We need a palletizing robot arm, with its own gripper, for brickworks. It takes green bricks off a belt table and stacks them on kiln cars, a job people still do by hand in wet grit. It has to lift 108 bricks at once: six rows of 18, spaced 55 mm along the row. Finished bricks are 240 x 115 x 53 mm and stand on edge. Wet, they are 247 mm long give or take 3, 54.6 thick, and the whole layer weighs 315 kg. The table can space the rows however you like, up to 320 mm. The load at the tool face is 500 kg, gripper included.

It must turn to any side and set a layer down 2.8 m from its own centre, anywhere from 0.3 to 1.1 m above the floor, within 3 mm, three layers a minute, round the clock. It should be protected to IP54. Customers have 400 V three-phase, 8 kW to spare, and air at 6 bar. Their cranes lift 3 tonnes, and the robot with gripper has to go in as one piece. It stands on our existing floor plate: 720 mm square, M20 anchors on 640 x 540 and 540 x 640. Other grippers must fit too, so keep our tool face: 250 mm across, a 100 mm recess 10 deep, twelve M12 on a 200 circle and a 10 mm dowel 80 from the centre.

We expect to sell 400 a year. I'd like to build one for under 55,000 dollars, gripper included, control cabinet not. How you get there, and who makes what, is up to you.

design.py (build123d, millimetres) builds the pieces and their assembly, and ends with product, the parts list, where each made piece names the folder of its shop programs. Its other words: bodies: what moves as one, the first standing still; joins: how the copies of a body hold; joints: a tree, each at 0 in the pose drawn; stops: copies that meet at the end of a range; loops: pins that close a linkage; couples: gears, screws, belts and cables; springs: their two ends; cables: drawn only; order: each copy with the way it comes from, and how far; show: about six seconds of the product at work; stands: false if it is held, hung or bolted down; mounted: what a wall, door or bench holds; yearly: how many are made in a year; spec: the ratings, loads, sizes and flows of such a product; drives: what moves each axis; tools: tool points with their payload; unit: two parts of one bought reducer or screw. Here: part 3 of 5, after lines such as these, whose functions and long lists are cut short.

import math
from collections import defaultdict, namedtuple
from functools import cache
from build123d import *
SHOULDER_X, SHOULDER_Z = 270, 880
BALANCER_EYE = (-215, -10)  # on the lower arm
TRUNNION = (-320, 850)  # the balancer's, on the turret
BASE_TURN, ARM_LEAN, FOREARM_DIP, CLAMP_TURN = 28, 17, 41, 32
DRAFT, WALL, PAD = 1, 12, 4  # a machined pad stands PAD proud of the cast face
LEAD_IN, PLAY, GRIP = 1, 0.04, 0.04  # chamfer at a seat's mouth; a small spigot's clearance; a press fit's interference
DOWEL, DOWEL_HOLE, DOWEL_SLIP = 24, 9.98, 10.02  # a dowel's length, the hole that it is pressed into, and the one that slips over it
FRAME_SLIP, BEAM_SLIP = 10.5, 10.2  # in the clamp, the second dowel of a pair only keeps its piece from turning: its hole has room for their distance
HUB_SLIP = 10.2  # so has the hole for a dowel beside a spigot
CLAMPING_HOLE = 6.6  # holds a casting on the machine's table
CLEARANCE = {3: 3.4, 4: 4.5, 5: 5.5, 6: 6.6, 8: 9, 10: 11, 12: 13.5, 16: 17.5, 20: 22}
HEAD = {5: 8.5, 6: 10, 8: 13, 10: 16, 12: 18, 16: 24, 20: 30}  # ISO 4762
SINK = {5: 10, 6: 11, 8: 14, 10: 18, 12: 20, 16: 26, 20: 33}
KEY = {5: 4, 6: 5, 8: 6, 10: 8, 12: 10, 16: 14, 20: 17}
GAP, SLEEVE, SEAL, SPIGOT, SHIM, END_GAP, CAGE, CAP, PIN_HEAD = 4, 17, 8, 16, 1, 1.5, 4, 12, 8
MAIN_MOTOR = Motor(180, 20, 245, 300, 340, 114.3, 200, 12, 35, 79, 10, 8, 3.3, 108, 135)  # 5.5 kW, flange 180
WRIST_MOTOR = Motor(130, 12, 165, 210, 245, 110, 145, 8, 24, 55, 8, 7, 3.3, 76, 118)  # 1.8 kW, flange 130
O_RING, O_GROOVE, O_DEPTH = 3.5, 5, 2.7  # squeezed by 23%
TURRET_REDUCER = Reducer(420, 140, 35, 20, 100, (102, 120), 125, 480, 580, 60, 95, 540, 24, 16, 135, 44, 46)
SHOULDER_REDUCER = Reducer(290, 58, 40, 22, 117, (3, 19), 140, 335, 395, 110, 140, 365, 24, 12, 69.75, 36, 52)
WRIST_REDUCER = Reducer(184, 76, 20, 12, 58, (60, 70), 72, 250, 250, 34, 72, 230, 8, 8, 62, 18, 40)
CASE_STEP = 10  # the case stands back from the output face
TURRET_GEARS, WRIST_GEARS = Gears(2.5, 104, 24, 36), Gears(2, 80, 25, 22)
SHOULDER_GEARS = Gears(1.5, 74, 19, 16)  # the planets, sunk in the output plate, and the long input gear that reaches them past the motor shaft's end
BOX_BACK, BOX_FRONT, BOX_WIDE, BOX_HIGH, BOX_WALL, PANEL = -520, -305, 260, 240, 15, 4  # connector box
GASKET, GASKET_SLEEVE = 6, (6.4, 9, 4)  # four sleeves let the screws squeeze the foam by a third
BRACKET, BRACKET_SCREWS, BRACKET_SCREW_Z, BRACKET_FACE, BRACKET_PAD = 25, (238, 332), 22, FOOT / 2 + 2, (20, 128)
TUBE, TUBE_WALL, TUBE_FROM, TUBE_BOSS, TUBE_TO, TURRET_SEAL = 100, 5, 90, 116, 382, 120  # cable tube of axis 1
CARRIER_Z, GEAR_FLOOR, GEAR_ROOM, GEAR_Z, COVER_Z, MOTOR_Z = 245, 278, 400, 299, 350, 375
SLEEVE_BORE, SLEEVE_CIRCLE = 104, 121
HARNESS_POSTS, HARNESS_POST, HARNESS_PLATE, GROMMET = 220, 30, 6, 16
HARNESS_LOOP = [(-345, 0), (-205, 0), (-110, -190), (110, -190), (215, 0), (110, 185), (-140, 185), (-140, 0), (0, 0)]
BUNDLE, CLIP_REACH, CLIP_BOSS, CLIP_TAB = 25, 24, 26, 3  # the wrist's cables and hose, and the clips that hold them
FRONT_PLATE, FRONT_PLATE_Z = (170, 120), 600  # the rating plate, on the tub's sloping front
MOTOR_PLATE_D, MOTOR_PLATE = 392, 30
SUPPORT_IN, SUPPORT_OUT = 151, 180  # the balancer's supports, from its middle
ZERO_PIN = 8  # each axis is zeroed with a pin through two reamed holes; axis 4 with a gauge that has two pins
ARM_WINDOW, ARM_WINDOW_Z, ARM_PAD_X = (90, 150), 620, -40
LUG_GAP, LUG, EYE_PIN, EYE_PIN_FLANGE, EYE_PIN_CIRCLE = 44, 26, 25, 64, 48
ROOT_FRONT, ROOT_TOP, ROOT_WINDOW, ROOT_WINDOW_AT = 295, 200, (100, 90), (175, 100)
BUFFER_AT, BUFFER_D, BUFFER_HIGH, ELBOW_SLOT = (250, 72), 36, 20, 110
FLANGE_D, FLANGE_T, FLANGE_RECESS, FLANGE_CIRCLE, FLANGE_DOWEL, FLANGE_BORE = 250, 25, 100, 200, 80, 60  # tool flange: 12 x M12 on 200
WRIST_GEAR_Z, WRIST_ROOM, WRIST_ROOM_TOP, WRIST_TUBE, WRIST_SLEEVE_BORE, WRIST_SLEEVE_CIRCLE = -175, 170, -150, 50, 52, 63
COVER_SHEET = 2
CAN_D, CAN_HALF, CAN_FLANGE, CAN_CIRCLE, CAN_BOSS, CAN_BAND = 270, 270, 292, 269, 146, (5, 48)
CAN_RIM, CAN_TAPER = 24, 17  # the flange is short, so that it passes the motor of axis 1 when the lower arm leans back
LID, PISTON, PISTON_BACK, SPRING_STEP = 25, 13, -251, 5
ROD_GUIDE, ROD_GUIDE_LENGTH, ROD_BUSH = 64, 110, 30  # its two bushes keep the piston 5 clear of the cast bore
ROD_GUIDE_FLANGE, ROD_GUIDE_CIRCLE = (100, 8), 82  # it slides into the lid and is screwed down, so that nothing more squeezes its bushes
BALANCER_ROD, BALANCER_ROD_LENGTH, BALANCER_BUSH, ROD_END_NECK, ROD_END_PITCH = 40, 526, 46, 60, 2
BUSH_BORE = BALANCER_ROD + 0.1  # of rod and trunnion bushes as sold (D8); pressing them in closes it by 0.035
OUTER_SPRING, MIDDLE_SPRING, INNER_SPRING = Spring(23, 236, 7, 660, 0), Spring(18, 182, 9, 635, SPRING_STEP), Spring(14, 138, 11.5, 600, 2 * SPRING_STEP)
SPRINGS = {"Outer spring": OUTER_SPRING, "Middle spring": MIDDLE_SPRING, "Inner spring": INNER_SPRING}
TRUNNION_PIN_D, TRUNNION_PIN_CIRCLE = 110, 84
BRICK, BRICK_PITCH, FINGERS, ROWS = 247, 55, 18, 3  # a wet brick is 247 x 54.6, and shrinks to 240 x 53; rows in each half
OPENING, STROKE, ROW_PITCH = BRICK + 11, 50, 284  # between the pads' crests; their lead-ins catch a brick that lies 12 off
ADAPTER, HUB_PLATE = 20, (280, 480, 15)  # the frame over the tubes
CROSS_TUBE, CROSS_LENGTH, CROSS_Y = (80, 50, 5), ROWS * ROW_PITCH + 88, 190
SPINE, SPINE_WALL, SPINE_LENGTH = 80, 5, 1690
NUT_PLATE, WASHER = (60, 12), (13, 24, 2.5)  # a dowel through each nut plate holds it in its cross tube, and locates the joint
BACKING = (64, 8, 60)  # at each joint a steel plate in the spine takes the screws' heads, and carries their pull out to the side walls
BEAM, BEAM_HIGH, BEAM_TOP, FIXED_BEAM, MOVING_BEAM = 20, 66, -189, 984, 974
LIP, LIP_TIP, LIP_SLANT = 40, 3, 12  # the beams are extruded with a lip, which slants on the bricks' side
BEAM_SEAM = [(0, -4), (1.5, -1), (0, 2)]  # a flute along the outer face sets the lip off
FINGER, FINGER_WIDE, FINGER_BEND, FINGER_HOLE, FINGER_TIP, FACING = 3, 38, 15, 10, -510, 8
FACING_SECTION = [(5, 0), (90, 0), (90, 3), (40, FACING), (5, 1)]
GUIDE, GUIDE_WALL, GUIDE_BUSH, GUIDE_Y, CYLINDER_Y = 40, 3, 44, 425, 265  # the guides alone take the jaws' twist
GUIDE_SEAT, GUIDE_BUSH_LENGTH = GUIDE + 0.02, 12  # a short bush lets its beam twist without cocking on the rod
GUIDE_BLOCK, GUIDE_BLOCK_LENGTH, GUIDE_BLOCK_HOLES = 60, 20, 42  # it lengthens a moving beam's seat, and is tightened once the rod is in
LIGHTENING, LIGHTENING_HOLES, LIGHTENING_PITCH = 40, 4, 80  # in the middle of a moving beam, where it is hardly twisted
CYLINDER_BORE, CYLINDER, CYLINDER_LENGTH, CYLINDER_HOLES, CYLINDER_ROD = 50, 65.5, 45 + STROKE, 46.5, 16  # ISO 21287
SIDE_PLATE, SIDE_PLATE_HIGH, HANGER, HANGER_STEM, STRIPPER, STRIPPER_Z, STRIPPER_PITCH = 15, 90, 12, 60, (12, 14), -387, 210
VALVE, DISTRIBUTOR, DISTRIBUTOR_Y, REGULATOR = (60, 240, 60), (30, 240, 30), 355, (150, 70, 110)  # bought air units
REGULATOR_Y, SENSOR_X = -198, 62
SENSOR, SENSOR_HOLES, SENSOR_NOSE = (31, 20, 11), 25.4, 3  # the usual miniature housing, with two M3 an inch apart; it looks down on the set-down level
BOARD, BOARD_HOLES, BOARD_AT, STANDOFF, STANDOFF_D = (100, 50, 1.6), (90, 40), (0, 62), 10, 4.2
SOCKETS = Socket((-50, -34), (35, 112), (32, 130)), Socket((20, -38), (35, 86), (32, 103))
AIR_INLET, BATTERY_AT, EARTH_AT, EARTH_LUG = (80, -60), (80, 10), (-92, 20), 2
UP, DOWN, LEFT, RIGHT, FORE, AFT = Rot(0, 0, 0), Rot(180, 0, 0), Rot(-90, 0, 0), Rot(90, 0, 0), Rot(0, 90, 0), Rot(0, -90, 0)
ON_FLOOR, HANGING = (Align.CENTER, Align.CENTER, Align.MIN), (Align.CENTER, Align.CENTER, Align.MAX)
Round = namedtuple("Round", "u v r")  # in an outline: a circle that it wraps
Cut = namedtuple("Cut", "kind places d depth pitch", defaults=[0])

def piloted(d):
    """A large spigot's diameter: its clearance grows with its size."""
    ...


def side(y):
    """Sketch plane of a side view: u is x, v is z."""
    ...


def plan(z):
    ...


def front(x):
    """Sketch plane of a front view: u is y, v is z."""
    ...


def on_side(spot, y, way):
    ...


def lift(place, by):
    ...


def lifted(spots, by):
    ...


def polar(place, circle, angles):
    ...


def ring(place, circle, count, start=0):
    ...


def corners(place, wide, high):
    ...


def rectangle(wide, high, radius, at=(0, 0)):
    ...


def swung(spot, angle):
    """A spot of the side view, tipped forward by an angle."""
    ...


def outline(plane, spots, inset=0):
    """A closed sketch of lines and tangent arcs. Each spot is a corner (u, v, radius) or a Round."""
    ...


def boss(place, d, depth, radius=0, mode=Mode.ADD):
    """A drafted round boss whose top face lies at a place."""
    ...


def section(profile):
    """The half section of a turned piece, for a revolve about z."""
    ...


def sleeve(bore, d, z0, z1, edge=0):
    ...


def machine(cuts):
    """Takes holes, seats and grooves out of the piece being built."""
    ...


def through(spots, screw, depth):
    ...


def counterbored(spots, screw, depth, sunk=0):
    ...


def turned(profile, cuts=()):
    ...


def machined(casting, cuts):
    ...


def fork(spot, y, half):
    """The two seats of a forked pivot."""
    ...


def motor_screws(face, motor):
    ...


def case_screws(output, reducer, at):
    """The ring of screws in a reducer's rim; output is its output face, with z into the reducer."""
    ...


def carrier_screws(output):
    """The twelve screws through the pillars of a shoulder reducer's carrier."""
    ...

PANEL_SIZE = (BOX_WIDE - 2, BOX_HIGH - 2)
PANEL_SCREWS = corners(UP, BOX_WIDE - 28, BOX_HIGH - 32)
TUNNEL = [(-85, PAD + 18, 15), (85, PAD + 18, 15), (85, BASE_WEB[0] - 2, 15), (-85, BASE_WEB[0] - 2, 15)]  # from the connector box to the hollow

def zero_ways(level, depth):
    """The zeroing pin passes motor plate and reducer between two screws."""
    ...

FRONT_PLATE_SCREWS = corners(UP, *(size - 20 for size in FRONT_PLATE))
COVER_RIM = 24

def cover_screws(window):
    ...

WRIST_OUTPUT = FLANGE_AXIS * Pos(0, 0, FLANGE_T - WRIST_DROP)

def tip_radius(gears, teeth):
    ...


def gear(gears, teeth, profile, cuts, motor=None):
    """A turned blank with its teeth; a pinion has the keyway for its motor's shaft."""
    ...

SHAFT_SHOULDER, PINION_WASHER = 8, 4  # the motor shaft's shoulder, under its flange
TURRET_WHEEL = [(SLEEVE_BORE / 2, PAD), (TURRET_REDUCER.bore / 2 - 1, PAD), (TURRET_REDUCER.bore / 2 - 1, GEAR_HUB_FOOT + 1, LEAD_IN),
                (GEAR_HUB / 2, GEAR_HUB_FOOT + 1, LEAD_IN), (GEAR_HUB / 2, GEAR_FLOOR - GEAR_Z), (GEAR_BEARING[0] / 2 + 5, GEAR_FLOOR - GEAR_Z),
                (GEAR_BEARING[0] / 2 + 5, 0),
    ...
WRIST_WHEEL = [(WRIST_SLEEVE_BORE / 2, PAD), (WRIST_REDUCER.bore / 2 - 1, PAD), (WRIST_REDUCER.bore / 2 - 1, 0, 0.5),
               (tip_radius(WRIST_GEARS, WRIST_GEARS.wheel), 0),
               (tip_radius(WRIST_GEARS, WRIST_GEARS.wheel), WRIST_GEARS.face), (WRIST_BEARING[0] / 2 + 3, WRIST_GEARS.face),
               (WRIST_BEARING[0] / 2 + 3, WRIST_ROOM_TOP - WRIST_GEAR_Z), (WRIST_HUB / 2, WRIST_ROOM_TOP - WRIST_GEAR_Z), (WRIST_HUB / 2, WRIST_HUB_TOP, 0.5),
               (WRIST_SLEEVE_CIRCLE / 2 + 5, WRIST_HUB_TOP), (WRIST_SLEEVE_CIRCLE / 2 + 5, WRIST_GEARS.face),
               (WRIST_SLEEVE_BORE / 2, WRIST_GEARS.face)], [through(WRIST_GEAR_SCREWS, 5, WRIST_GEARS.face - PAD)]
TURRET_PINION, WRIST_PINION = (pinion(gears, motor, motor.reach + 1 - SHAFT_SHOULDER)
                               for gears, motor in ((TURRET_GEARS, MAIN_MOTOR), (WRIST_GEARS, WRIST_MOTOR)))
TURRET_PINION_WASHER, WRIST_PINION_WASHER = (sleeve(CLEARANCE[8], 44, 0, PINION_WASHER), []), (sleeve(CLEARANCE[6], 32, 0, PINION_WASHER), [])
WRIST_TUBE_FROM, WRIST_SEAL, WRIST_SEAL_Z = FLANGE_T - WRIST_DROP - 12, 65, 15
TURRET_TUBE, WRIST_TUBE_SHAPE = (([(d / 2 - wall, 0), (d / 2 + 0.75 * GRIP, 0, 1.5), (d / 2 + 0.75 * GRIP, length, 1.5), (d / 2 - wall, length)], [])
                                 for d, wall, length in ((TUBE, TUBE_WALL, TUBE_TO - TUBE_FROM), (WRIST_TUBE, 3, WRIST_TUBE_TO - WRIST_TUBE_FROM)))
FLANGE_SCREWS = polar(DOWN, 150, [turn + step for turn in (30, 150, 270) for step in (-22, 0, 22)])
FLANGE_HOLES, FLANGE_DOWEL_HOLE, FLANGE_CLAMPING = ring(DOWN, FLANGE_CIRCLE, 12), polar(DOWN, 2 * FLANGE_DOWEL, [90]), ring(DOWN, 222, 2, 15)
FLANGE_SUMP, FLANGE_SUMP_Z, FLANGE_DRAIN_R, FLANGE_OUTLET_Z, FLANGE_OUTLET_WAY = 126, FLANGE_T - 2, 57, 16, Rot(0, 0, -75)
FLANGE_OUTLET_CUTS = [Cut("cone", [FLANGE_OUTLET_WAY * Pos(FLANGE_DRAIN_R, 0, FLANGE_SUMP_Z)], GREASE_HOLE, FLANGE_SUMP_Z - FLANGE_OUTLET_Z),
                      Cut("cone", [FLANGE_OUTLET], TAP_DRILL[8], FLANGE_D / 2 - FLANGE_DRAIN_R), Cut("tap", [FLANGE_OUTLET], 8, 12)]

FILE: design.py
TOOL_FLANGE = [(WRIST_SEAL / 2 - 4, WRIST_SEAL_Z), (WRIST_SEAL / 2 - 4, 10, LEAD_IN), (FLANGE_RECESS / 2, 10), (FLANGE_RECESS / 2, 0, LEAD_IN), (FLANGE_D / 2, 0, 1), (FLANGE_D / 2, FLANGE_T + 3, 1),
               (WRIST_REDUCER.carrier / 2, FLANGE_T + 3, 0.5),
               (WRIST_REDUCER.carrier / 2, FLANGE_T), (FLANGE_SUMP / 2, FLANGE_T, 0.5), (FLANGE_SUMP / 2, FLANGE_SUMP_Z),
               (WRIST_SEAL / 2, FLANGE_SUMP_Z, LEAD_IN), (WRIST_SEAL / 2, WRIST_SEAL_Z)], [
                       *FLANGE_OUTLET_CUTS, *counterbored(FLANGE_SCREWS, 10, FLANGE_T), Cut("ream", [Pos(FLANGE_D / 2, 0, 14) * FORE], ZERO_PIN, 12),
                       Cut("thread", FLANGE_HOLES, 12, FLANGE_T + 3), Cut("ream", FLANGE_DOWEL_HOLE, 10, 12),
                       Cut("drill", FLANGE_CLAMPING, CLAMPING_HOLE, FLANGE_T + 3)]


def make_turret_wheel():
    return gear(TURRET_GEARS, TURRET_GEARS.wheel, *TURRET_WHEEL)


def make_turret_pinion():
    return gear(TURRET_GEARS, TURRET_GEARS.pinion, *TURRET_PINION, MAIN_MOTOR)


def make_wrist_wheel():
    return gear(WRIST_GEARS, WRIST_GEARS.wheel, *WRIST_WHEEL)


def make_wrist_pinion():
    return gear(WRIST_GEARS, WRIST_GEARS.pinion, *WRIST_PINION, WRIST_MOTOR)


def make_turret_pinion_washer():
    return turned(*TURRET_PINION_WASHER)


def make_wrist_pinion_washer():
    return turned(*WRIST_PINION_WASHER)


def make_turret_tube():
    return turned(*TURRET_TUBE)


def make_wrist_tube():
    return turned(*WRIST_TUBE_SHAPE)


def make_tool_flange():
    return turned(*TOOL_FLANGE)


# ================================================================ balancer: z runs along its rod, from the trunnions
CAN_BORE = CAN_D - 2 * WALL
CAN_BOSSES = fork((0, 0), 0, CAN_BOSS)
LID_SCREWS, ROD_GUIDE_SCREWS = ring(UP, CAN_CIRCLE, 8, 22.5), ring(UP, ROD_GUIDE_CIRCLE, 4, 45)
CAN_CLAMPING, CAN_END_CLAMPING = [(0, -150), (0, 150)], [(-80, 0), (80, 0)]

CAN_CUTS = [
    Cut("seat", [Pos(0, 0, CAN_HALF)], CAN_BORE + 4, 8),
    Cut("tap", lifted(LID_SCREWS, CAN_HALF), 10, 22),
    Cut("seat", CAN_BOSSES, BALANCER_BUSH, CAN_BOSS - CAN_BORE / 2 + 6),
    # it breathes through these; jack screws in them hold the piston while the rod is pinned
    Cut("thread", [Pos(*spot, -CAN_HALF) * DOWN for spot in CAN_END_CLAMPING], 8, WALL + 4),
    Cut("drill", [on_side(spot, y, way) for spot in CAN_CLAMPING for y, way in ((CAN_D / 2, LEFT), (-CAN_D / 2, RIGHT))], CLAMPING_HOLE, WALL + 4)]
LID_HUB, PISTON_HUB, SPRING_FROM, SPRING_TO = 28, 48, PISTON_BACK + PISTON, CAN_HALF - 6


def spring_steps(floor, top):
    """From the outer spring's floor inward: a spigot in each spring, whose top is the next one's floor."""
    levels = [*(floor + math.copysign(spring.step, top - floor) for spring in SPRINGS.values()), top]
    return [corner for spring, low, high in zip(SPRINGS.values(), levels, levels[1:])
            for r in [spring.outer / 2 - spring.wire - 1] for corner in ((r, low), (r, high, LEAD_IN))]


BALANCER_LID = [(ROD_GUIDE / 2, -LID_HUB, LEAD_IN), *spring_steps(SPRING_TO - CAN_HALF, -LID_HUB)[::-1],
                (piloted(CAN_BORE + 4) / 2, SPRING_TO - CAN_HALF, LEAD_IN), (piloted(CAN_BORE + 4) / 2, 0), (CAN_FLANGE / 2, 0),
                (CAN_FLANGE / 2, LID - 5, 2), (ROD_GUIDE / 2, LID - 5, LEAD_IN)], [
                        through(lifted(LID_SCREWS, LID - 5), 10, LID - 5), Cut("tap", lifted(ROD_GUIDE_SCREWS, LID - 5), 6, 15)]


def rod_guide():
    (d, top), r, bore = ROD_GUIDE_FLANGE, (ROD_GUIDE - PLAY) / 2, BALANCER_BUSH / 2
    return [(bore, top - ROD_GUIDE_LENGTH, LEAD_IN), (r, top - ROD_GUIDE_LENGTH, LEAD_IN), (r, 0), (d / 2, 0), (d / 2, top, 1),
            (bore, top, LEAD_IN)], [through(lifted(ROD_GUIDE_SCREWS, top), 6, top)]


ROD_GUIDE_SHAPE = rod_guide()
BALANCER_PISTON = [(CLEARANCE[20] / 2, 21), (SINK[20] / 2, 21), (SINK[20] / 2, 0), (OUTER_SPRING.outer / 2, 0, 2), (OUTER_SPRING.outer / 2, PISTON),
                   *spring_steps(PISTON, PISTON_HUB),
                   (BALANCER_ROD / 2 + 0.1, PISTON_HUB, LEAD_IN), (BALANCER_ROD / 2 + 0.1, PISTON_HUB - 8), (CLEARANCE[20] / 2, PISTON_HUB - 8)], []
# The eye pin is plain, and lies in both lugs; the rod end floats along it, so that the trunnions alone set the balancer's line.
EYE_PIN_SCREWS = ring(Pos(0, 0, PIN_HEAD), EYE_PIN_CIRCLE, 2, 90)
EYE_PIN_SHAPE = [(0, -2 * LUG - LUG_GAP), ((EYE_PIN - PLAY / 2) / 2, -2 * LUG - LUG_GAP, LEAD_IN), ((EYE_PIN - PLAY / 2) / 2, 0), (EYE_PIN_FLANGE / 2, 0),
                 (EYE_PIN_FLANGE / 2, PIN_HEAD, 1), (0, PIN_HEAD)], [through(EYE_PIN_SCREWS, 6, PIN_HEAD)]
BALANCER_ROD_FROM = PISTON_BACK + PISTON_HUB - 8
BALANCER_ROD_CUTS = [Cut("tap", [DOWN], 20, 46), Cut("tap", [Pos(0, 0, BALANCER_ROD_LENGTH)], 24, 46, ROD_END_PITCH)]
TRUNNION_PIN = [(0, CAN_BORE / 2 + 2 - SUPPORT_OUT), ((BALANCER_ROD - PLAY) / 2, CAN_BORE / 2 + 2 - SUPPORT_OUT, LEAD_IN), ((BALANCER_ROD - PLAY) / 2, 0),
                (TRUNNION_PIN_D / 2, 0), (TRUNNION_PIN_D / 2, CAP, 1), (0, CAP)], \
    counterbored(ring(Pos(0, 0, CAP), TRUNNION_PIN_CIRCLE, 4, 45), 8, CAP, 8)


@cache
def can_casting():
    r, (proud, half) = CAN_D / 2, CAN_BAND
    band = [(r, -half - 2 * proud, 8), (r + proud, -half, 8), (r + proud, half, 8), (r, half + 2 * proud, 8)]  # it carries the trunnions
    with BuildPart() as can:
        revolve(outline(Plane.XZ, [(0, -CAN_HALF, 0), (r, -CAN_HALF, 22), *band, (r, CAN_HALF - CAN_RIM - CAN_TAPER, 20),
                                   (CAN_FLANGE / 2, CAN_HALF - CAN_RIM, 10), (CAN_FLANGE / 2, CAN_HALF, 0), (0, CAN_HALF, 0)]), Axis.Z)
        for face in CAN_BOSSES:
            boss(face, 2 * BALANCER_ROD, 22)
        revolve(outline(Plane.XZ, [(0, WALL + 2 - CAN_HALF, 0), (CAN_BORE / 2, WALL + 2 - CAN_HALF, 8), (CAN_BORE / 2, CAN_HALF, 0), (0, CAN_HALF, 0)]), Axis.Z,
                mode=Mode.SUBTRACT)
    return can.part


def make_balancer_can():
    return machined(can_casting(), CAN_CUTS)


def make_balancer_lid():
    return turned(*BALANCER_LID)


def make_rod_guide():
    return turned(*ROD_GUIDE_SHAPE)


def make_eye_pin():
    return turned(*EYE_PIN_SHAPE)


def make_balancer_piston():
    return turned(*BALANCER_PISTON)


def make_balancer_rod():
    return turned(sleeve(0, BALANCER_ROD, 0, BALANCER_ROD_LENGTH), BALANCER_ROD_CUTS)


def make_trunnion_pin():
    return turned(*TRUNNION_PIN)


def balancer_length(lean):
    """From the trunnions to the eye on the lower arm, and the angle of that line from the upright."""
    x, z = swung(BALANCER_EYE, lean)
    x, z = x + SHOULDER_X - TRUNNION[0], z + SHOULDER_Z - TRUNNION[1]
    return math.hypot(x, z), math.degrees(math.atan2(x, z))


BALANCER_LENGTH, BALANCER_ANGLE = balancer_length(ARM_LEAN)
BALANCER_OUT = BALANCER_LENGTH - ROD_END_NECK - BALANCER_ROD_LENGTH - BALANCER_ROD_FROM  # how far the rod is drawn out
SPRING_FITTED = SPRING_TO - SPRING_FROM - BALANCER_OUT


def coil(spring):
    return turned(sleeve(spring.outer - 2 * spring.wire, spring.outer, 0, SPRING_FITTED - 2 * spring.step))


def make_outer_spring():
    return coil(OUTER_SPRING)


def make_middle_spring():
    return coil(MIDDLE_SPRING)


def make_inner_spring():
    return coil(INNER_SPRING)


# ================================================================ sheet pieces
Blank = namedtuple("Blank", "thickness outline windows holes")  # holes: (u, v, diameter)


def flat_holes(spots, d):
    return [(spot.position.X, spot.position.Y, d) for spot in spots]


def sheet(blank, cuts=()):
    with BuildPart() as piece:
        with BuildSketch():
            add(outline(Plane.XY, blank.outline))
            for shape in blank.windows:
                add(outline(Plane.XY, shape), mode=Mode.SUBTRACT)
            for u, v, d in blank.holes:
                with Locations((u, v)):
                    Circle(d / 2, mode=Mode.SUBTRACT)
        extrude(amount=blank.thickness)
        machine(cuts)
    return piece.part


def cover(size):
    return Blank(COVER_SHEET, rectangle(size[0] + 2 * COVER_RIM - 2, size[1] + 2 * COVER_RIM - 2, 13), [], flat_holes(cover_screws(size), CLEARANCE[6]))


ARM_COVER, ROOT_COVER = cover(ARM_WINDOW), cover(ROOT_WINDOW)
RATING_PLATE = Blank(COVER_SHEET, rectangle(*FRONT_PLATE, 6), [], flat_holes(FRONT_PLATE_SCREWS, CLEARANCE[4]))
# A fork bracket has a pocket for a lift truck's tine and an eye for a sling; a quarter of the robot's weight stresses its neck to about 100 MPa.
FORK_BRACKET = Blank(BRACKET, [(216, 1, 5), (385, 1, 20), (475, 88, 60), (638, 88, 30), (638, 235, 120), Round(588, 272, 34), (530, 236, 25), (405, 236, 30),
                               (405, 142, 60), (335, 92, 40), (216, 48, 10)],
                     [rectangle(178, 84, 18, (521, 168)), [(556, 232, 8), (616, 232, 8), Round(588, 270, 16)]],
                     [(y, BRACKET_SCREW_Z, CLEARANCE[20]) for y in BRACKET_SCREWS])
BOARD_SCREWS = corners(Pos(*BOARD_AT), *BOARD_HOLES)
SOCKET_HOLES = [spot for socket in SOCKETS for spot in corners(Pos(*socket.at), *socket.screws)]
BATTERY_SCREWS = [Pos(BATTERY_AT[0], BATTERY_AT[1] + way * 32, 0) for way in (-1, 1)]
PANEL_BLANK = Blank(PANEL, rectangle(*PANEL_SIZE, 13), [rectangle(*socket.cutout, 3, socket.at) for socket in SOCKETS],
                    [*flat_holes(PANEL_SCREWS, CLEARANCE[6]), (*AIR_INLET, 22.5)])
PANEL_CUTS = [Cut("thread", lifted([*SOCKET_HOLES, Pos(*EARTH_AT)], PANEL), 4, PANEL), Cut("thread", lifted(BATTERY_SCREWS, PANEL), 3, PANEL),
              Cut("drill", lifted(BOARD_SCREWS, PANEL), STANDOFF_D, PANEL)]
PANEL_GASKET = Blank(GASKET, rectangle(*PANEL_SIZE, 13), [rectangle(BOX_WIDE - 2 * BOX_WALL, BOX_HIGH - 2 * BOX_WALL, 28)],
                     flat_holes(PANEL_SCREWS, GASKET_SLEEVE[1]))
HARNESS_BLANK = Blank(HARNESS_PLATE,
                      [Round(0, -HARNESS_POSTS / 2, 12), Round(0, 0, TUBE / 2 + 10), Round(0, HARNESS_POSTS / 2, 12), Round(0, 0, TUBE / 2 + 10)], [],
                      [(0, 0, TUBE - 2 * TUBE_WALL), *flat_holes(ring(UP, HARNESS_POSTS, 2, 90), CLEARANCE[6])])
SIDES, BEAM_Z = (-1, 1), BEAM_TOP - BEAM_HIGH / 2
SPINE_TOP = -ADAPTER - HUB_PLATE[2] - CROSS_TUBE[1]
SPINE_BOTTOM, HALF_X, HANGER_BAR_TOP = SPINE_TOP - SPINE, ROWS * ROW_PITCH / 2, STRIPPER_Z + 17
HANGER_BLANK = Blank(HANGER, [(u * way, v, r) for way in (1, -1)
                              for u, v, r in [(STRIPPER_PITCH + 18, STRIPPER_Z - 17, 6), (STRIPPER_PITCH + 18, HANGER_BAR_TOP, 6),
                                              (HANGER_STEM / 2, HANGER_BAR_TOP, 20), (HANGER_STEM / 2, SPINE_BOTTOM, 0)][::way]],
                     [], [(k * STRIPPER_PITCH, STRIPPER_Z, CLEARANCE[6]) for k in (-1, 0, 1)])
SPINE_SCREW_X = (-18, 18)
SENSOR_SEAT, SENSOR_SCREWS = Pos(SENSOR_X, STRIPPER_Z, HANGER), ring(UP, SENSOR_HOLES, 2)
HANGER_CUTS = [Cut("tap", [Pos(u, SPINE_BOTTOM, HANGER / 2) * LEFT for u in SPINE_SCREW_X], 6, 24),
               Cut("tap", [SENSOR_SEAT * spot for spot in SENSOR_SCREWS], 3, 7)]
SENSOR_TOP = STRIPPER_Z - SENSOR_NOSE + SENSOR[1]


def make_arm_cover():
    return sheet(ARM_COVER)


def make_forearm_cover():
    return sheet(ROOT_COVER)


def make_rating_plate():
    return sheet(RATING_PLATE)


def make_fork_bracket():
    return sheet(FORK_BRACKET)


def make_panel():
    return sheet(PANEL_BLANK, PANEL_CUTS)


def make_panel_gasket():
    return sheet(PANEL_GASKET)


def make_harness_plate():
    return sheet(HARNESS_BLANK)


def make_backup_board():
    return sheet(Blank(BOARD[2], rectangle(*BOARD[:2], 3), [], flat_holes(corners(UP, *BOARD_HOLES), 3.2)))


# ================================================================ clamp
Bar = namedtuple("Bar", "wide high wall length cuts")  # a length of stock along y, about its middle


def bar(stock):
    with BuildPart() as piece:
        with BuildSketch(Plane.XZ):
            if stock.wall:
                RectangleRounded(stock.wide, stock.high, 1.5 * stock.wall)
                RectangleRounded(stock.wide - 2 * stock.wall, stock.high - 2 * stock.wall, stock.wall / 2, mode=Mode.SUBTRACT)
            else:
                Rectangle(stock.wide, stock.high)
        extrude(amount=stock.length / 2, both=True)
        machine(stock.cuts)
    return piece.part


def through_wall(spots, screw, high, wall):
    """A screw clamps one wall of a box section, so that it can't crush it; its head goes in through the other."""
    return [through(spots, screw, wall), Cut("drill", [lift(spot, -high) * DOWN for spot in spots], SINK[screw], wall)]


BEAM_X = OPENING / 2 + FACING + FINGER - BEAM / 2  # a beam's middle, from its row's; its fingers hang flush with its outer face
ROW_X = [(k + 0.5) * ROW_PITCH for k in range(ROWS)]
HUB_BOLT_X = 110
SPINE_BOLTS = [(way * 18, way * 18) for way in SIDES]
HUB_JOINTS = corners(UP, 2 * HUB_BOLT_X, 2 * CROSS_Y)
HUB_BOLTS = [joint * Pos(*spot) for joint in HUB_JOINTS for spot in SPINE_BOLTS]
HUB_SCREWS, HUB_DOWELS = ring(UP, FLANGE_CIRCLE, 12), polar(UP, 2 * FLANGE_DOWEL, [270, 90])  # one dowel up into the flange, one down into the hub plate
CLAMP_ADAPTER = [(FLANGE_BORE / 2, -ADAPTER - 8), ((FLANGE_RECESS - PLAY) / 2, -ADAPTER - 8, LEAD_IN), ((FLANGE_RECESS - PLAY) / 2, -ADAPTER),
                 (FLANGE_D / 2 - 5, -ADAPTER), (FLANGE_D / 2 - 5, 0),
                 ((FLANGE_RECESS - PLAY) / 2, 0), ((FLANGE_RECESS - PLAY) / 2, 8, LEAD_IN), (FLANGE_BORE / 2, 8)], [through(HUB_SCREWS, 12, ADAPTER),
                         Cut("drill", HUB_DOWELS[:1], HUB_SLIP, ADAPTER), Cut("ream", HUB_DOWELS[1:], DOWEL_HOLE, ADAPTER)]
REGULATOR_SCREWS = [(way * (REGULATOR[0] / 2 - 8), 0) for way in SIDES]
HUB_CUTS = [Cut("seat", [UP], FLANGE_RECESS, HUB_PLATE[2]), through([*HUB_SCREWS, *HUB_BOLTS], 12, HUB_PLATE[2]),
            Cut("ream", HUB_JOINTS[:2], DOWEL_SLIP, HUB_PLATE[2]), Cut("drill", HUB_JOINTS[2:], FRAME_SLIP, HUB_PLATE[2]),
            Cut("drill", HUB_DOWELS[1:], HUB_SLIP, HUB_PLATE[2]),
            Cut("thread", [Pos(x, REGULATOR_Y + y) for x, y in REGULATOR_SCREWS], 5, HUB_PLATE[2])]
CROSS_JOINTS = [Pos(0, way * y, up * CROSS_TUBE[1] / 2) * face for y, up, face in ((HUB_BOLT_X, 1, Rot(0, 0, 90)), (HALF_X, -1, DOWN)) for way in SIDES]
CROSS_BAR = Bar(*CROSS_TUBE, CROSS_LENGTH, [through([joint * Pos(*spot) for joint in CROSS_JOINTS for spot in SPINE_BOLTS], 12, CROSS_TUBE[2]),
                                            Cut("ream", CROSS_JOINTS, DOWEL_HOLE, CROSS_TUBE[2])])
NUT_PLATE_BAR = Bar(*NUT_PLATE, 0, NUT_PLATE[0], [Cut("thread", [Pos(x, y, NUT_PLATE[1] / 2) for x, y in SPINE_BOLTS], 12, NUT_PLATE[1]),
                                                  Cut("ream", [Pos(0, 0, NUT_PLATE[1] / 2)], DOWEL_HOLE, NUT_PLATE[1])])
SIDE_PLATE_Y, HANGER_Y = (FIXED_BEAM + SIDE_PLATE) / 2, (SPINE_LENGTH - HANGER) / 2 - 4
SENSOR_Y = HANGER_Y - (HANGER + SENSOR[2]) / 2
SIDE_SCREW_X = (-24, 0, 24)
SIDE_BACKING_BAR = Bar(*BACKING[:2], 0, BACKING[2], [through([Pos(x, 0, BACKING[1] / 2) for x in SIDE_SCREW_X], 8, BACKING[1])])
TOP_BACKING_BAR = Bar(*BACKING[:2], 0, BACKING[2], [through([Pos(x, y, BACKING[1] / 2) for x, y in SPINE_BOLTS], 12, BACKING[1]),
                                                    through([Pos(0, 0, BACKING[1] / 2)], 10, BACKING[1])])  # the latter for the dowel's end
VALVE_SCREWS = [(0, way * (VALVE[1] / 2 - 8)) for way in SIDES]
DISTRIBUTOR_SCREWS = [(0, way * (DISTRIBUTOR[1] / 2 - 8)) for way in SIDES]
SPINE_BAR = Bar(SPINE, SPINE, SPINE_WALL, SPINE_LENGTH, [
    *through_wall([Pos(x, way * CROSS_Y + y, SPINE / 2) for way in SIDES for x, y in SPINE_BOLTS], 12, SPINE, SPINE_WALL),
    Cut("ream", [Pos(0, CROSS_Y, SPINE / 2)], DOWEL_SLIP, SPINE_WALL), Cut("drill", [Pos(0, -CROSS_Y, SPINE / 2)], FRAME_SLIP, SPINE_WALL),
    *(cut for xs, y, screw in ((SIDE_SCREW_X, SIDE_PLATE_Y, 8), (SPINE_SCREW_X, HANGER_Y, 6))
      for cut in through_wall([DOWN * Pos(x, way * y, SPINE / 2) for way in SIDES for x in xs], screw, SPINE, SPINE_WALL)),
    Cut("thread", [Pos(x, y, SPINE / 2) for x, y in (*VALVE_SCREWS, *((x, way * DISTRIBUTOR_Y + y) for way in SIDES for x, y in DISTRIBUTOR_SCREWS))], 5,
        SPINE_WALL)])
BEAM_END_SCREWS, BEAM_END_DOWELS = (-8, 8), (-23, 23)  # the dowels take the twist that the fingers put on a beam
SIDE_PLATE_Z, SIDE_PLATE_OUT = SPINE_BOTTOM - SIDE_PLATE_HIGH / 2, 5  # its middle lies so far outside the spine's


def beam_ends(levels):
    return [Pos(0, way * FIXED_BEAM / 2, z) * (LEFT if way > 0 else RIGHT) for way in SIDES for z in levels]


def beam_seats(levels):
    return [Pos(SIDE_PLATE / 2, x + BEAM_X - HALF_X - SIDE_PLATE_OUT, BEAM_Z + z - SIDE_PLATE_Z) * FORE for x in ROW_X for z in levels]


SIDE_PLATE_BAR = Bar(SIDE_PLATE, SIDE_PLATE_HIGH, 0, ROWS * ROW_PITCH - 4 + 2 * SIDE_PLATE_OUT, [
    through(beam_seats(BEAM_END_SCREWS), 8, SIDE_PLATE), Cut("ream", beam_seats(BEAM_END_DOWELS), DOWEL_HOLE, SIDE_PLATE),
    Cut("tap", [Pos(0, x - SIDE_PLATE_OUT, SIDE_PLATE_HIGH / 2) for x in SIDE_SCREW_X], 8, 24)])
SLANT = math.radians(LIP_SLANT)
LIP_FACE = (BEAM - LIP_TIP) * math.sin(SLANT) + LIP * math.cos(SLANT)  # up to the ledge, which is square to it
LIP_ROOT = (BEAM / 2 - LIP_TIP - LIP_FACE * math.sin(SLANT), LIP_FACE * math.cos(SLANT) - BEAM_HIGH / 2 - LIP)
BEAM_SECTION = [(-BEAM / 2, BEAM_HIGH / 2, 1), (-BEAM / 2, -BEAM_HIGH / 2, 1), (*LIP_ROOT, 0), (BEAM / 2 - LIP_TIP, -BEAM_HIGH / 2 - LIP, 2),
                (BEAM / 2, -BEAM_HIGH / 2 - LIP, 1), *((BEAM / 2 - deep, z - BEAM_HIGH / 2, 1) for deep, z in BEAM_SEAM), (BEAM / 2, BEAM_HIGH / 2, 1)]
# A finger lies with its z = 0 on the lip: x runs down from its top edge, and z points at the bricks.
FINGER_SEATS = [Location(Plane((LIP_ROOT[0], (k - (FINGERS - 1) / 2) * BRICK_PITCH, LIP_ROOT[1]), (math.sin(SLANT), 0, -math.cos(SLANT)),
                               (-math.cos(SLANT), 0, -math.sin(SLANT)))) for k in range(FINGERS)]
FINGER_ROOT = (BEAM / 2 - LIP_ROOT[0]) / math.sin(SLANT)  # from its top edge to its bend, and on to its tip
FINGER_BLADE = BEAM_Z + LIP_ROOT[1] - FINGER_ROOT * math.cos(SLANT) - FINGER_TIP
FINGER_SCREWS = [seat * Pos(FINGER_HOLE, 0, 0) for seat in FINGER_SEATS]
FINGER_THREADS = Cut("thread", FINGER_SCREWS, 6, 11.5)
GUIDE_HOLES, CYLINDER_AXES = ([Pos(BEAM / 2, way * y, 0) * FORE for way in SIDES] for y in (GUIDE_Y, CYLINDER_Y))
CYLINDER_SCREWS = [axis * Pos(way * CYLINDER_HOLES / 2, -way * CYLINDER_HOLES / 2, 0) for axis in CYLINDER_AXES for way in SIDES]
FIXED_BEAM_CUTS = [FINGER_THREADS, Cut("ream", GUIDE_HOLES, GUIDE_BUSH, BEAM), *counterbored(CYLINDER_SCREWS, 8, BEAM),
                   Cut("tap", beam_ends(BEAM_END_SCREWS), 8, 20), Cut("ream", beam_ends(BEAM_END_DOWELS[:1]), DOWEL_SLIP, DOWEL / 2 + 2),
                   Cut("drill", beam_ends(BEAM_END_DOWELS[1:]), BEAM_SLIP, DOWEL / 2 + 2)]
SET_SCREWS = [Pos(0, way * GUIDE_Y, BEAM_HIGH / 2) for way in SIDES]
GUIDE_BLOCK_SCREWS = corners(UP, GUIDE_BLOCK_HOLES, GUIDE_BLOCK_HOLES)
GUIDE_BLOCK_BAR = Bar(GUIDE_BLOCK, GUIDE_BLOCK_LENGTH, 0, GUIDE_BLOCK, [Cut("seat", [lift(UP, GUIDE_BLOCK_LENGTH / 2)], GUIDE_SEAT, GUIDE_BLOCK_LENGTH),
                                                                        through(lifted(GUIDE_BLOCK_SCREWS, GUIDE_BLOCK_LENGTH / 2), 6, GUIDE_BLOCK_LENGTH)])
MOVING_BEAM_CUTS = [FINGER_THREADS, Cut("thread", SET_SCREWS, 8, BEAM_HIGH / 2 - GUIDE / 2 + 2), Cut("ream", GUIDE_HOLES, GUIDE_SEAT, BEAM),
                    *counterbored(CYLINDER_AXES, 10, BEAM), Cut("thread", [hole * spot for hole in GUIDE_HOLES for spot in GUIDE_BLOCK_SCREWS], 6, BEAM),
                    Cut("bore", [Pos(BEAM / 2, (k - (LIGHTENING_HOLES - 1) / 2) * LIGHTENING_PITCH, 0) * FORE for k in range(LIGHTENING_HOLES)], LIGHTENING, BEAM)]
STRIPPER_BAR = Bar(*STRIPPER, 0, 2 * HANGER_Y - HANGER,
                   [Cut("tap", [Pos(0, way * (HANGER_Y - HANGER / 2), 0) * (LEFT if way > 0 else RIGHT) for way in SIDES], 6, 18)])
GUIDE_LENGTH = (ROWS - 1) * ROW_PITCH + 2 * BEAM_X + BEAM - 2


def make_adapter():
    return turned(*CLAMP_ADAPTER)


def make_hub_plate():
    with BuildPart() as plate:
        Box(*HUB_PLATE, align=HANGING)
        machine(HUB_CUTS)
    return plate.part


def make_cross_tube():
    return bar(CROSS_BAR)


def make_nut_plate():
    return bar(NUT_PLATE_BAR)


def make_spine():
    return bar(SPINE_BAR)


def make_side_plate():
    return bar(SIDE_PLATE_BAR)


def make_side_backing():
    return bar(SIDE_BACKING_BAR)


def make_top_backing():
    return bar(TOP_BACKING_BAR)


def jaw_beam(length, cuts):
    with BuildPart() as piece:
        extrude(outline(side(0), BEAM_SECTION), amount=length / 2, both=True)
        machine(cuts)
    return piece.part


def make_fixed_beam():
    return jaw_beam(FIXED_BEAM, FIXED_BEAM_CUTS)


def make_moving_beam():
    return jaw_beam(MOVING_BEAM, MOVING_BEAM_CUTS)


def make_guide_block():
    return bar(GUIDE_BLOCK_BAR)


def make_stripper_bar():
    return bar(STRIPPER_BAR)


def make_guide_rod():
    return turned(sleeve(GUIDE - 2 * GUIDE_WALL, GUIDE, 0, GUIDE_LENGTH))


def make_hanger():
    return sheet(HANGER_BLANK, HANGER_CUTS)


FINGER_END = Pos(FINGER_ROOT, 0, 0) * Rot(0, -LIP_SLANT, 0) * Pos(FINGER_BLADE, 0, 0)


def make_finger():
    knee, tips = FINGER_ROOT - FINGER * math.tan(SLANT / 2), [lift(FINGER_END, z).position for z in (0, FINGER)]
    with BuildPart() as finger:
        extrude(outline(side(0), [(0, 0, 0), (FINGER_ROOT, 0, FINGER_BEND + FINGER), *((tip.X, tip.Z, 0) for tip in tips), (knee, FINGER, FINGER_BEND),
                                  (0, FINGER, 0)]), amount=FINGER_WIDE / 2, both=True)
        machine([through([Pos(FINGER_HOLE, 0, FINGER)], 6, FINGER)])
    return finger.part


def make_finger_facing():
    with BuildPart() as pad:
        with BuildSketch():
            Polygon(*FACING_SECTION, align=None)
        extrude(amount=FINGER_WIDE / 2, both=True)
    return pad.part


# ================================================================ bought parts
def hex_socket(z, size, depth):
    with BuildSketch(plan(z)) as socket:
        RegularPolygon(size / 2, 6, major_radius=False)
    extrude(socket.sketch, amount=-depth, mode=Mode.SUBTRACT)


def make_cap_screw(d, length):
    """ISO 4762."""
    with BuildPart() as screw:
        revolve(section([(0, -length), (d / 2, -length), (d / 2, 0), (HEAD[d] / 2, 0), (HEAD[d] / 2, d), (0, d)]), Axis.Z)
        hex_socket(d, KEY[d], d / 2)
    return screw.part


def make_button_screw(d, length):
    """ISO 7380."""
    with BuildPart() as screw:
        revolve(section([(0, -length), (d / 2, -length), (d / 2, 0), (0.875 * d, 0), (0.875 * d, 0.15 * d), (0.45 * d, 0.55 * d), (0, 0.55 * d)]), Axis.Z)
        hex_socket(0.55 * d, 2 * d / 3, d / 3)
    return screw.part


def make_set_screw(d, length):
    with BuildPart() as screw:
        Cylinder(d / 2, length, align=HANGING)
        hex_socket(0, d / 2, d / 2)
    return screw.part


def make_lock_nut():
    """ISO 7040 M12."""
    with BuildPart() as nut:
        with BuildSketch():
            RegularPolygon(9, 6, major_radius=False)
        extrude(amount=10.8)
        Cylinder(8.4, 14.4, align=ON_FLOOR)
        Cylinder(6, 14.4, align=ON_FLOOR, mode=Mode.SUBTRACT)
    return nut.part


def make_nut(d, flats, high):
    with BuildPart() as nut:
        with BuildSketch():
            RegularPolygon(flats / 2, 6, major_radius=False)
            Circle(d / 2, mode=Mode.SUBTRACT)
        extrude(amount=high)
    return nut.part


def make_ring(bore, d, width):
    """A bush, sleeve, shim, dowel, standoff or bearing ring."""
    return turned(sleeve(bore, d, 0, width))


def make_o_ring(bore):
    with BuildPart() as seal:
        Torus((bore + O_RING) / 2, O_RING / 2)
    return seal.part


def make_lip_seal(shaft, d, width=SEAL):
    """ISO 6194: its rubber jacket is 0.2 over the bore. Its lip points along z, and holds back what presses from there."""
    r = d / 2 + 0.1
    return turned([(shaft / 2, 0), (r, 0), (r, width), (r - 2, width), (r - 2, 2.5), (shaft / 2 + 2, 2.5), (shaft / 2 + 2, width - 2), (shaft / 2, width - 2)])


def race(pivot, z):
    """Radius of a tapered bearing's outer race; z counts from the cone's back."""
    return pivot.bore / 2 - 2 - 0.27 * (z - pivot.width + pivot.cup)


def make_bearing_cup(pivot):
    face = pivot.width - pivot.cup
    return turned([(race(pivot, face), face), (pivot.bore / 2, face), (pivot.bore / 2, pivot.width), (race(pivot, pivot.width), pivot.width)])


def make_bearing_cone(pivot):
    """The inner ring with its rollers."""
    rib, start, end = pivot.ring / 2 + 2, pivot.width - pivot.cup + 1, pivot.width - 2
    return turned([(pivot.pin / 2, 0, 0.5), (rib, 0), (rib, start), (race(pivot, start) - 0.05, start), (race(pivot, end) - 0.05, end), (pivot.neck / 2 + 1, end),
                   (pivot.neck / 2 + 1, pivot.width), (pivot.pin / 2, pivot.width, 0.5)])


def raceway(bore, d, width, play):
    """Where the rolling elements, drawn as one with the inner ring, run in the outer ring."""
    land, track = bore / 2 + 0.3 * (d - bore) + play, bore / 2 + 0.38 * (d - bore) + play
    return [(land, 0), (land, 0.2 * width), (track, 0.35 * width), (track, 0.65 * width), (land, 0.8 * width), (land, width)]


def make_bearing_inner(bore, d, width):
    return turned([(bore / 2, 0), *raceway(bore, d, width, -PLAY / 2), (bore / 2, width)])


def make_bearing_outer(bore, d, width):
    return turned([(d / 2, 0), (d / 2, width), *raceway(bore, d, width, PLAY / 2)[::-1]])


def motor_layout(motor):
    """Journal, bearing diameter and width, and where the rear bearing starts."""
    width = motor.shaft // 2
    return motor.shaft + 5, 2 * motor.shaft + 10, width, motor.body - width - 4


def motor_plugs(motor):
    """Power and brake plug, encoder plug: where each one's cable leaves, along y."""
    power = Pos(0, 0.72 * motor.frame, motor.body - 0.16 * motor.frame)
    return power * LEFT, Pos(0, 0.38 * motor.frame + 25, (motor.brake + motor.length) / 2) * LEFT


def make_motor_stator(motor):
    journal, bearing, width, rear = motor_layout(motor)
    notch = motor.circle / 2 * math.sqrt(0.5) - HEAD[motor.screw] / 2 - 4
    with BuildPart() as stator:
        with BuildSketch():
            RectangleRounded(motor.frame, motor.frame, 8)
            for spot in corners(UP, 2 * notch + 60, 2 * notch + 60):
                with Locations(spot):
                    RectangleRounded(60, 60, 12, mode=Mode.SUBTRACT)
        extrude(amount=motor.body)
        with BuildSketch():
            RectangleRounded(motor.frame, motor.frame, 14)
        extrude(amount=motor.flange)
        Cylinder((motor.pilot - PLAY) / 2, 4, align=HANGING)
        with Locations(motor_plugs(motor)[0]):
            Cylinder(0.11 * motor.frame, 0.22 * motor.frame, align=HANGING)
        room = motor.rotor / 2 + 1
        revolve(section([(0, -4), (journal / 2 + 0.5, -4), (journal / 2 + 0.5, 6), (bearing / 2, 6), (bearing / 2, 6 + width), (room, 6 + width), (room, rear),
                         (bearing / 2, rear), (bearing / 2, rear + width),
                         (journal / 2 + 0.5, rear + width), (journal / 2 + 0.5, motor.body), (0, motor.body)]), Axis.Z, mode=Mode.SUBTRACT)
        machine([through(motor_screws(Pos(0, 0, motor.flange), motor), motor.screw, motor.flange)])
    return stator.part


def make_motor_rotor(motor):
    """Shaft, magnet drum, brake disc and code disc."""
    journal, _, width, rear = motor_layout(motor)
    steps = [(motor.shaft, -motor.reach), (journal - PLAY, -SHAFT_SHOULDER), (motor.rotor, width + 20), (journal - PLAY, rear - 14),
             (0.62 * motor.frame, motor.body + 8), (16, motor.body + 14), (0.3 * motor.frame, motor.brake + 12), (0, motor.brake + 14)]
    profile = [(0, -motor.reach), *(point for (d, z), (_, end) in zip(steps, steps[1:]) for point in ((d / 2, z), (d / 2, end))), (0, motor.brake + 14)]
    with BuildPart() as rotor:
        revolve(section(profile), Axis.Z)
        add(key_place(motor) * make_key(motor), mode=Mode.SUBTRACT)
        machine([Cut("thread", [shaft_end(motor)], end_screw(motor), 22)])
    return rotor.part


def shaft_end(motor):
    return Pos(0, 0, -motor.reach) * DOWN


def end_screw(motor):
    return 8 if motor.shaft > 30 else 6


def key_place(motor):
    return Pos(motor.shaft / 2 + 3 - motor.key_height, 0, -(motor.reach + SHAFT_SHOULDER) / 2)


def make_key(motor):
    """DIN 6885 A."""
    with BuildPart(mode=Mode.PRIVATE) as key:
        with BuildSketch(front(0)):
            SlotOverall(motor.reach - 23, motor.key, rotation=90)
        extrude(amount=motor.key_height)
    return key.part


def make_motor_bearing(motor):
    journal, bearing, width, _ = motor_layout(motor)
    return make_ring(journal, bearing, width)


def make_motor_brake(motor):
    r, high, disc = 0.46 * motor.frame, motor.brake - motor.body, 0.31 * motor.frame + 2
    with BuildPart() as brake:
        revolve(outline(Plane.XZ, [(disc, 0, 0), (r, 0, 0), (r, high, 14), (9, high, 0), (9, 14.3, 0), (disc, 14.3, 0)]), Axis.Z)
    return brake.part


def make_motor_encoder(motor):
    r, high = 0.38 * motor.frame, motor.length - motor.brake
    with BuildPart() as encoder:
        revolve(outline(Plane.XZ, [(r - 4, 0, 0), (r, 0, 0), (r, high, 10), (0, high, 0), (0, high - 4, 0), (r - 4, high - 4, 6)]), Axis.Z)
        with Locations(Pos(0, 0, -motor.brake) * motor_plugs(motor)[1]):
            Cylinder(10, 27, align=HANGING)
        with Locations((0, 0, 16)):
            Cylinder(r - 3, 1.6, align=ON_FLOOR)  # its reading board
    return encoder.part


ECCENTRIC, RACE = 2, 10


def pillar(reducer, turn, margin=0):
    r = reducer.carrier / 2
    return outline(Plane.XY, [Round(share * r * math.cos(math.radians(turn + step)), share * r * math.sin(math.radians(turn + step)), 0.1 * r + margin)
                              for share, step in ((0.78, -15), (0.78, 15), (0.58, 0))])


def crank_places(output, reducer):
    return [output * Pos(spot.position) for spot in ring(UP, 2 * reducer.crank_radius, 3)]


def disc_levels(reducer):
    return reducer.plate + 1, reducer.plate + reducer.disc + 2


def bearing_levels(reducer):
    return CASE_STEP, reducer.rear - reducer.plate + CASE_STEP + 4


def make_reducer_case(reducer, cuts=()):
    """The pin ring, with the rim that it is bolted by."""
    inside, body, rim = reducer.carrier / 2 + RACE, piloted(reducer.body) / 2, reducer.rim / 2
    with BuildPart() as case:
        revolve(section(sleeve(2 * inside, 2 * body, CASE_STEP, reducer.length)), Axis.Z)
        revolve(section(sleeve(2 * inside, 2 * rim, reducer.rim_from, reducer.rim_to)), Axis.Z)
        with Locations(*ring(Pos(0, 0, reducer.plate), 2 * inside, reducer.pins)):
            Cylinder(4, 2 * reducer.disc + 3, align=ON_FLOOR)
        machine([through(case_screws(UP, reducer, reducer.rim_to), reducer.screw, reducer.rim_to - reducer.rim_from), *cuts])
        if reducer.rim == reducer.body:  # the wrist's: sunk screws, and a spigot
            machine([Cut("sink", case_screws(UP, reducer, reducer.rim_from), SINK[reducer.screw], reducer.rim_from)])
            revolve(section(sleeve(2 * inside - 12, 2 * inside + 2, reducer.length - 1, reducer.length)), Axis.Z)
            revolve(section(sleeve(2 * inside - 12, piloted(2 * inside), reducer.length, reducer.length + PAD - 0.5)), Axis.Z)
    return case.part

def make_reducer_carrier(reducer, cuts):
    """Output plate and rear plate, joined by three pillars."""
    r, rear = piloted(reducer.carrier) / 2, disc_levels(reducer)[1] + reducer.disc + 1
    with BuildPart() as carrier:
        revolve(section(sleeve(reducer.bore, 2 * r, 0, reducer.plate)), Axis.Z)
        revolve(section(sleeve(reducer.bore, 2 * r, rear, reducer.rear)), Axis.Z)
        for z0, z1 in ((reducer.plate - 4 + PLAY, reducer.plate), (rear, bearing_levels(reducer)[1] - PLAY)):  # shoulders for the main bearings
            revolve(section(sleeve(2 * r - 4, 2 * r + RACE, z0, z1)), Axis.Z)
        for turn in (60, 180, 300):
            extrude(pillar(reducer, turn), amount=reducer.rear, dir=(0, 0, 1))
        machine([Cut("drill", crank_places(Pos(0, 0, reducer.rear), reducer), 0.6 * reducer.crank, reducer.rear - 6), *cuts])
    return carrier.part


def make_reducer_disc(reducer):
    """A cycloidal disc, with one lobe less than the ring has pins."""
    r = reducer.carrier / 2 + 3.5
    with BuildPart() as disc:
        with BuildSketch():
            Circle(r)
            with PolarLocations(r + 3, reducer.pins - 1):
                Circle(6, mode=Mode.SUBTRACT)
            Circle(reducer.bore / 2 + ECCENTRIC + 1, mode=Mode.SUBTRACT)
            with PolarLocations(reducer.crank_radius, 3):
                Circle(reducer.crank / 2, mode=Mode.SUBTRACT)
            for turn in (60, 180, 300):
                add(pillar(reducer, turn, ECCENTRIC + 0.5), mode=Mode.SUBTRACT)
        extrude(amount=reducer.disc)
    return disc.part


def make_reducer_crank(reducer, sun):
    """A crankshaft with its two eccentrics and its planet gear, which runs on a sun of that diameter."""
    with BuildPart() as crank:
        revolve(section(sleeve(0, 0.6 * reducer.crank, 6, max(reducer.rear, reducer.planets[1]))), Axis.Z)
        revolve(section(sleeve(0, 2 * reducer.crank_radius - sun - 1, *reducer.planets)), Axis.Z)
        with Locations(*((way * ECCENTRIC, 0, z) for way, z in zip(SIDES, disc_levels(reducer)))):
            Cylinder(reducer.crank / 2, reducer.disc, align=ON_FLOOR)
    return crank.part


def make_reducer_bearing(reducer):
    return make_ring(piloted(reducer.carrier) + PLAY, reducer.carrier + 2 * RACE, reducer.plate - CASE_STEP - 4)


SLEEVE_TOP, WRIST_SLEEVE_TOP = CARRIER_Z - GEAR_Z - PAD, WRIST_GEAR_Z + PAD - WRIST_OUTPUT.position.Z
SLEEVE_CUTS, WRIST_SLEEVE_CUTS = [Cut("thread", ring(Pos(0, 0, SLEEVE_TOP) * DOWN, SLEEVE_CIRCLE, 8), 6, 18)], [Cut("thread",
        ring(Pos(0, 0, WRIST_SLEEVE_TOP), WRIST_SLEEVE_CIRCLE, 6), 5, 16)]
TURRET_CARRIER_CUTS = [Cut("thread", polar(DOWN, 350, range(30, 340, 20)), 16, 32)]
SHOULDER_CARRIER_CUTS = [through(carrier_screws(Pos(0, 0, SHOULDER_REDUCER.rear)), 16, SHOULDER_REDUCER.rear),
                         Cut("bore", crank_places(DOWN, SHOULDER_REDUCER), 2 * tip_radius(SHOULDER_GEARS, SHOULDER_GEARS.wheel) + 3, SHOULDER_REDUCER.planets[1] + 2)]
INPUT_GEAR = SHOULDER_GEARS.module * SHOULDER_GEARS.pinion
INPUT_GEAR_REACH = SHOULDER_REDUCER.length + MOTOR_PLATE - MAIN_MOTOR.reach - SHOULDER_REDUCER.planets[0]  # past the motor shaft's end
SHOULDER_CASE_CUTS = [zero_ways(SHOULDER_REDUCER.rim_to, SHOULDER_REDUCER.rim_to - SHOULDER_REDUCER.rim_from)]
WRIST_CARRIER_TURN = Rot(0, 0, 30)
WRIST_CARRIER_WAYS = [Cut("drill", ring(Pos(0, 0, WRIST_REDUCER.rear), 92, 3), 10, WRIST_REDUCER.rear)]
WRIST_CARRIER_CUTS = [Cut("thread", [WRIST_CARRIER_TURN.inverse() * spot for spot in FLANGE_SCREWS], 10, 19.5)]


def make_turret_sun():
    return turned(sleeve(SLEEVE_BORE, TURRET_REDUCER.bore - 2 - PLAY, SLEEVE_TOP, TURRET_REDUCER.planets[1]), SLEEVE_CUTS)


def make_wrist_sun():
    """Its collar runs between the carrier's plates."""
    r, foot, collar = (WRIST_REDUCER.bore - 2 - PLAY) / 2, WRIST_REDUCER.plate + 0.1, disc_levels(WRIST_REDUCER)[1] + WRIST_REDUCER.disc + 0.9
    return turned([(WRIST_SLEEVE_BORE / 2, foot), (r + 1.9, foot), (r + 1.9, collar), (r, collar), (r, WRIST_SLEEVE_TOP),
                   (WRIST_SLEEVE_BORE / 2, WRIST_SLEEVE_TOP)], WRIST_SLEEVE_CUTS)


def make_shoulder_sun():
    """The input gear, keyed on the motor's shaft and drawn on to it by a screw through its length."""
    with BuildPart() as sun:
        revolve(section(sleeve(MAIN_MOTOR.shaft, SHOULDER_REDUCER.bore - 2, 0, MAIN_MOTOR.reach + 1 - SHAFT_SHOULDER)), Axis.Z)
        Box(MAIN_MOTOR.shaft / 2 + MAIN_MOTOR.keyway, MAIN_MOTOR.key, 400, align=(Align.MIN, Align.CENTER, Align.CENTER), mode=Mode.SUBTRACT)
        revolve(section(sleeve(0, SHOULDER_REDUCER.bore - 2, -SHAFT_SHOULDER, 0)), Axis.Z)
        revolve(section(sleeve(0, INPUT_GEAR, -INPUT_GEAR_REACH, 0)), Axis.Z)
        machine(counterbored([Pos(0, 0, -INPUT_GEAR_REACH) * DOWN], 8, INPUT_GEAR_REACH, 8))
    return sun.part


BALL_R, ROD_END_SHANK, JAM_NUT = 21, 94, 12


def make_rod_end():
    with BuildPart() as end:
        Cylinder(32, 20, rotation=(90, 0, 0))
        revolve(section(sleeve(0, 24, -ROD_END_SHANK, -26)), Axis.Z)
        Sphere(BALL_R + 0.04, rotation=(90, 0, 0), mode=Mode.SUBTRACT)
    return end.part


def make_rod_end_ball():
    with BuildPart() as ball:
        Sphere(BALL_R, rotation=(90, 0, 0))
        Cylinder(16, LUG_GAP - 3, rotation=(90, 0, 0))  # with its two spacers
        Cylinder(EYE_PIN / 2, 2 * LUG_GAP, rotation=(90, 0, 0), mode=Mode.SUBTRACT)
    return ball.part


def make_trunnion_bush():
    r = (BALANCER_BUSH + GRIP) / 2
    return turned([(BUSH_BORE / 2, -17), (r, -17), (r, 0), (r + 3, 0), (r + 3, 3), (BUSH_BORE / 2, 3)])


def make_nipple(d, length):
    with BuildPart() as nipple:
        revolve(section([(0, -length), (d / 2, -length), (d / 2, 0), (2.5, 0), (2.5, 8), (3.3, 10), (2.5, 12), (0, 12)]), Axis.Z)
        with BuildSketch():
            RegularPolygon(d / 2 + 1.5, 6, major_radius=False)
        extrude(amount=5)
    return nipple.part


def make_relief_plug():
    with BuildPart() as plug:
        Cylinder(4, 8, align=HANGING)
        with BuildSketch():
            RegularPolygon(5.5, 6, major_radius=False)
        extrude(amount=7)
    return plug.part


def make_buffer(high):
    return turned([(0, -18), (5, -18), (5, 0), (BUFFER_D / 2, 0), (BUFFER_D / 2, high, high / 5), (0, high)])


SOCKET_FLANGE, SOCKET_BACK, EAR, LUG_TAIL = 4, 22, 8, 16
POWER, WRIST_POWER, SIGNAL, LEAD, AIR, SUPPLY, BRANCH = 14, 11, 7, 4, 12, 10, 8  # diameters of cables and tubes
MOTOR_CABLES, BUNDLE_X = [(-9, y, d) for y, d in ((-27, POWER), (-14, SIGNAL), (-2, POWER), (10, SIGNAL), (18, SIGNAL), (30, POWER))], 16  # where they lie in the grommet
LOOP_CABLES, LOOP_BUNDLE_X = [(1, -17.5), (-11, -17), (-12, -6), (-17, 5), (-13, 13), (0, 17)], 11  # and in the loop
SEALED_CABLES = [*((x, y, motor_cable[2]) for (x, y), motor_cable in zip(LOOP_CABLES, MOTOR_CABLES)),
                 *((LOOP_BUNDLE_X + u, y, d) for u, y, d in ((0, -6.5, WRIST_POWER), (-8.6, -0.8, SIGNAL), (8.6, -0.8, SIGNAL), (0, 6, AIR)))]
# The tunnel's seal: where it starts, its length and the height at which the bundle's middle passes it. The cables run straight through it, spread by a quarter
TUNNEL_SEAL, SEAL_SPREAD, TUNNEL_RUN = (-316, 30, 54), 1.25, (HARNESS_LOOP[0][0], -262)


def make_socket(size):
    with BuildPart() as socket:
        Box(43, size.screws[1] + 10, SOCKET_FLANGE, align=ON_FLOOR)
        Box(43, size.screws[1] - 10, 29, align=ON_FLOOR)
        fillet(socket.edges().filter_by(Axis.Z), 3)
        Box(size.cutout[0] - 3, size.cutout[1] - 3, SOCKET_BACK, align=HANGING)
        with Locations((0, 0, 29)):
            Box(35, size.screws[1] - 18, 14, align=HANGING, mode=Mode.SUBTRACT)
        machine([through(corners(Pos(0, 0, SOCKET_FLANGE), *size.screws), 4, SOCKET_FLANGE)])
    return socket.part


def make_air_inlet():
    """A bulkhead fitting, without its nut."""
    return turned([(5, -22), (11, -22), (11, 0), (14, 0), (14, 8), (11, 8), (11, 22), (5, 22)])


def make_earth_lug():
    """A ring terminal on its toothed washer; the lead leaves along x."""
    with BuildPart() as lug:
        with BuildSketch():
            SlotCenterPoint((LUG_TAIL / 2 - 2, 0), (0, 0), 8)
            Circle(2.15, mode=Mode.SUBTRACT)
        extrude(amount=EARTH_LUG)
        with Locations(Pos(LUG_TAIL, 0, 3) * FORE):
            Cylinder(2.8, 9, align=HANGING)
    return lug.part


def make_grommet():
    """It has a hole for each of the main motors' six cables and one for the wrist's bundle, and a lip on each side of its plate. Its slits are left off"""
    r, lip = TUBE / 2 - TUBE_WALL + 0.5, (GROMMET - HARNESS_PLATE) / 2
    with BuildPart() as grommet:
        revolve(section([(0, 0), (r + 2, 0, 2), (r + 2, lip), (r, lip), (r, GROMMET - lip), (r + 6, GROMMET - lip), (r + 6, GROMMET), (0, GROMMET)]), Axis.Z)
        machine([Cut("bore", [Pos(x, y, GROMMET)], d + 0.2, GROMMET) for x, y, d in (*MOTOR_CABLES, (BUNDLE_X, 0, BUNDLE))])
    return grommet.part


def in_tunnel(x, y):
    """Where a cable of the loop's bundle passes the tunnel: spread out, so that the seal has 3 of rubber between its bores."""
    return SEAL_SPREAD * y, TUNNEL_SEAL[2] - SEAL_SPREAD * x


def make_tunnel_seal():
    """It has a bore for each cable and for the hose, and is 0.2 over the tunnel's size. Its slits are left off"""
    long = TUNNEL_SEAL[1]
    with BuildPart() as seal:
        extrude(outline(front(0), TUNNEL, -0.1), amount=long, dir=(1, 0, 0))
        machine([Cut("bore", [Pos(long, *in_tunnel(x, y)) * FORE], d + 0.2, long) for x, y, d in SEALED_CABLES])
    return seal.part


def make_edge_bush():
    r = WRIST_TUBE / 2 - 3 + GRIP / 2
    return turned([(r - 3, -5, 1), (r, -5), (r, 0), (r + 3, 0), (r + 3, 2), (r - 3, 2, 1)])
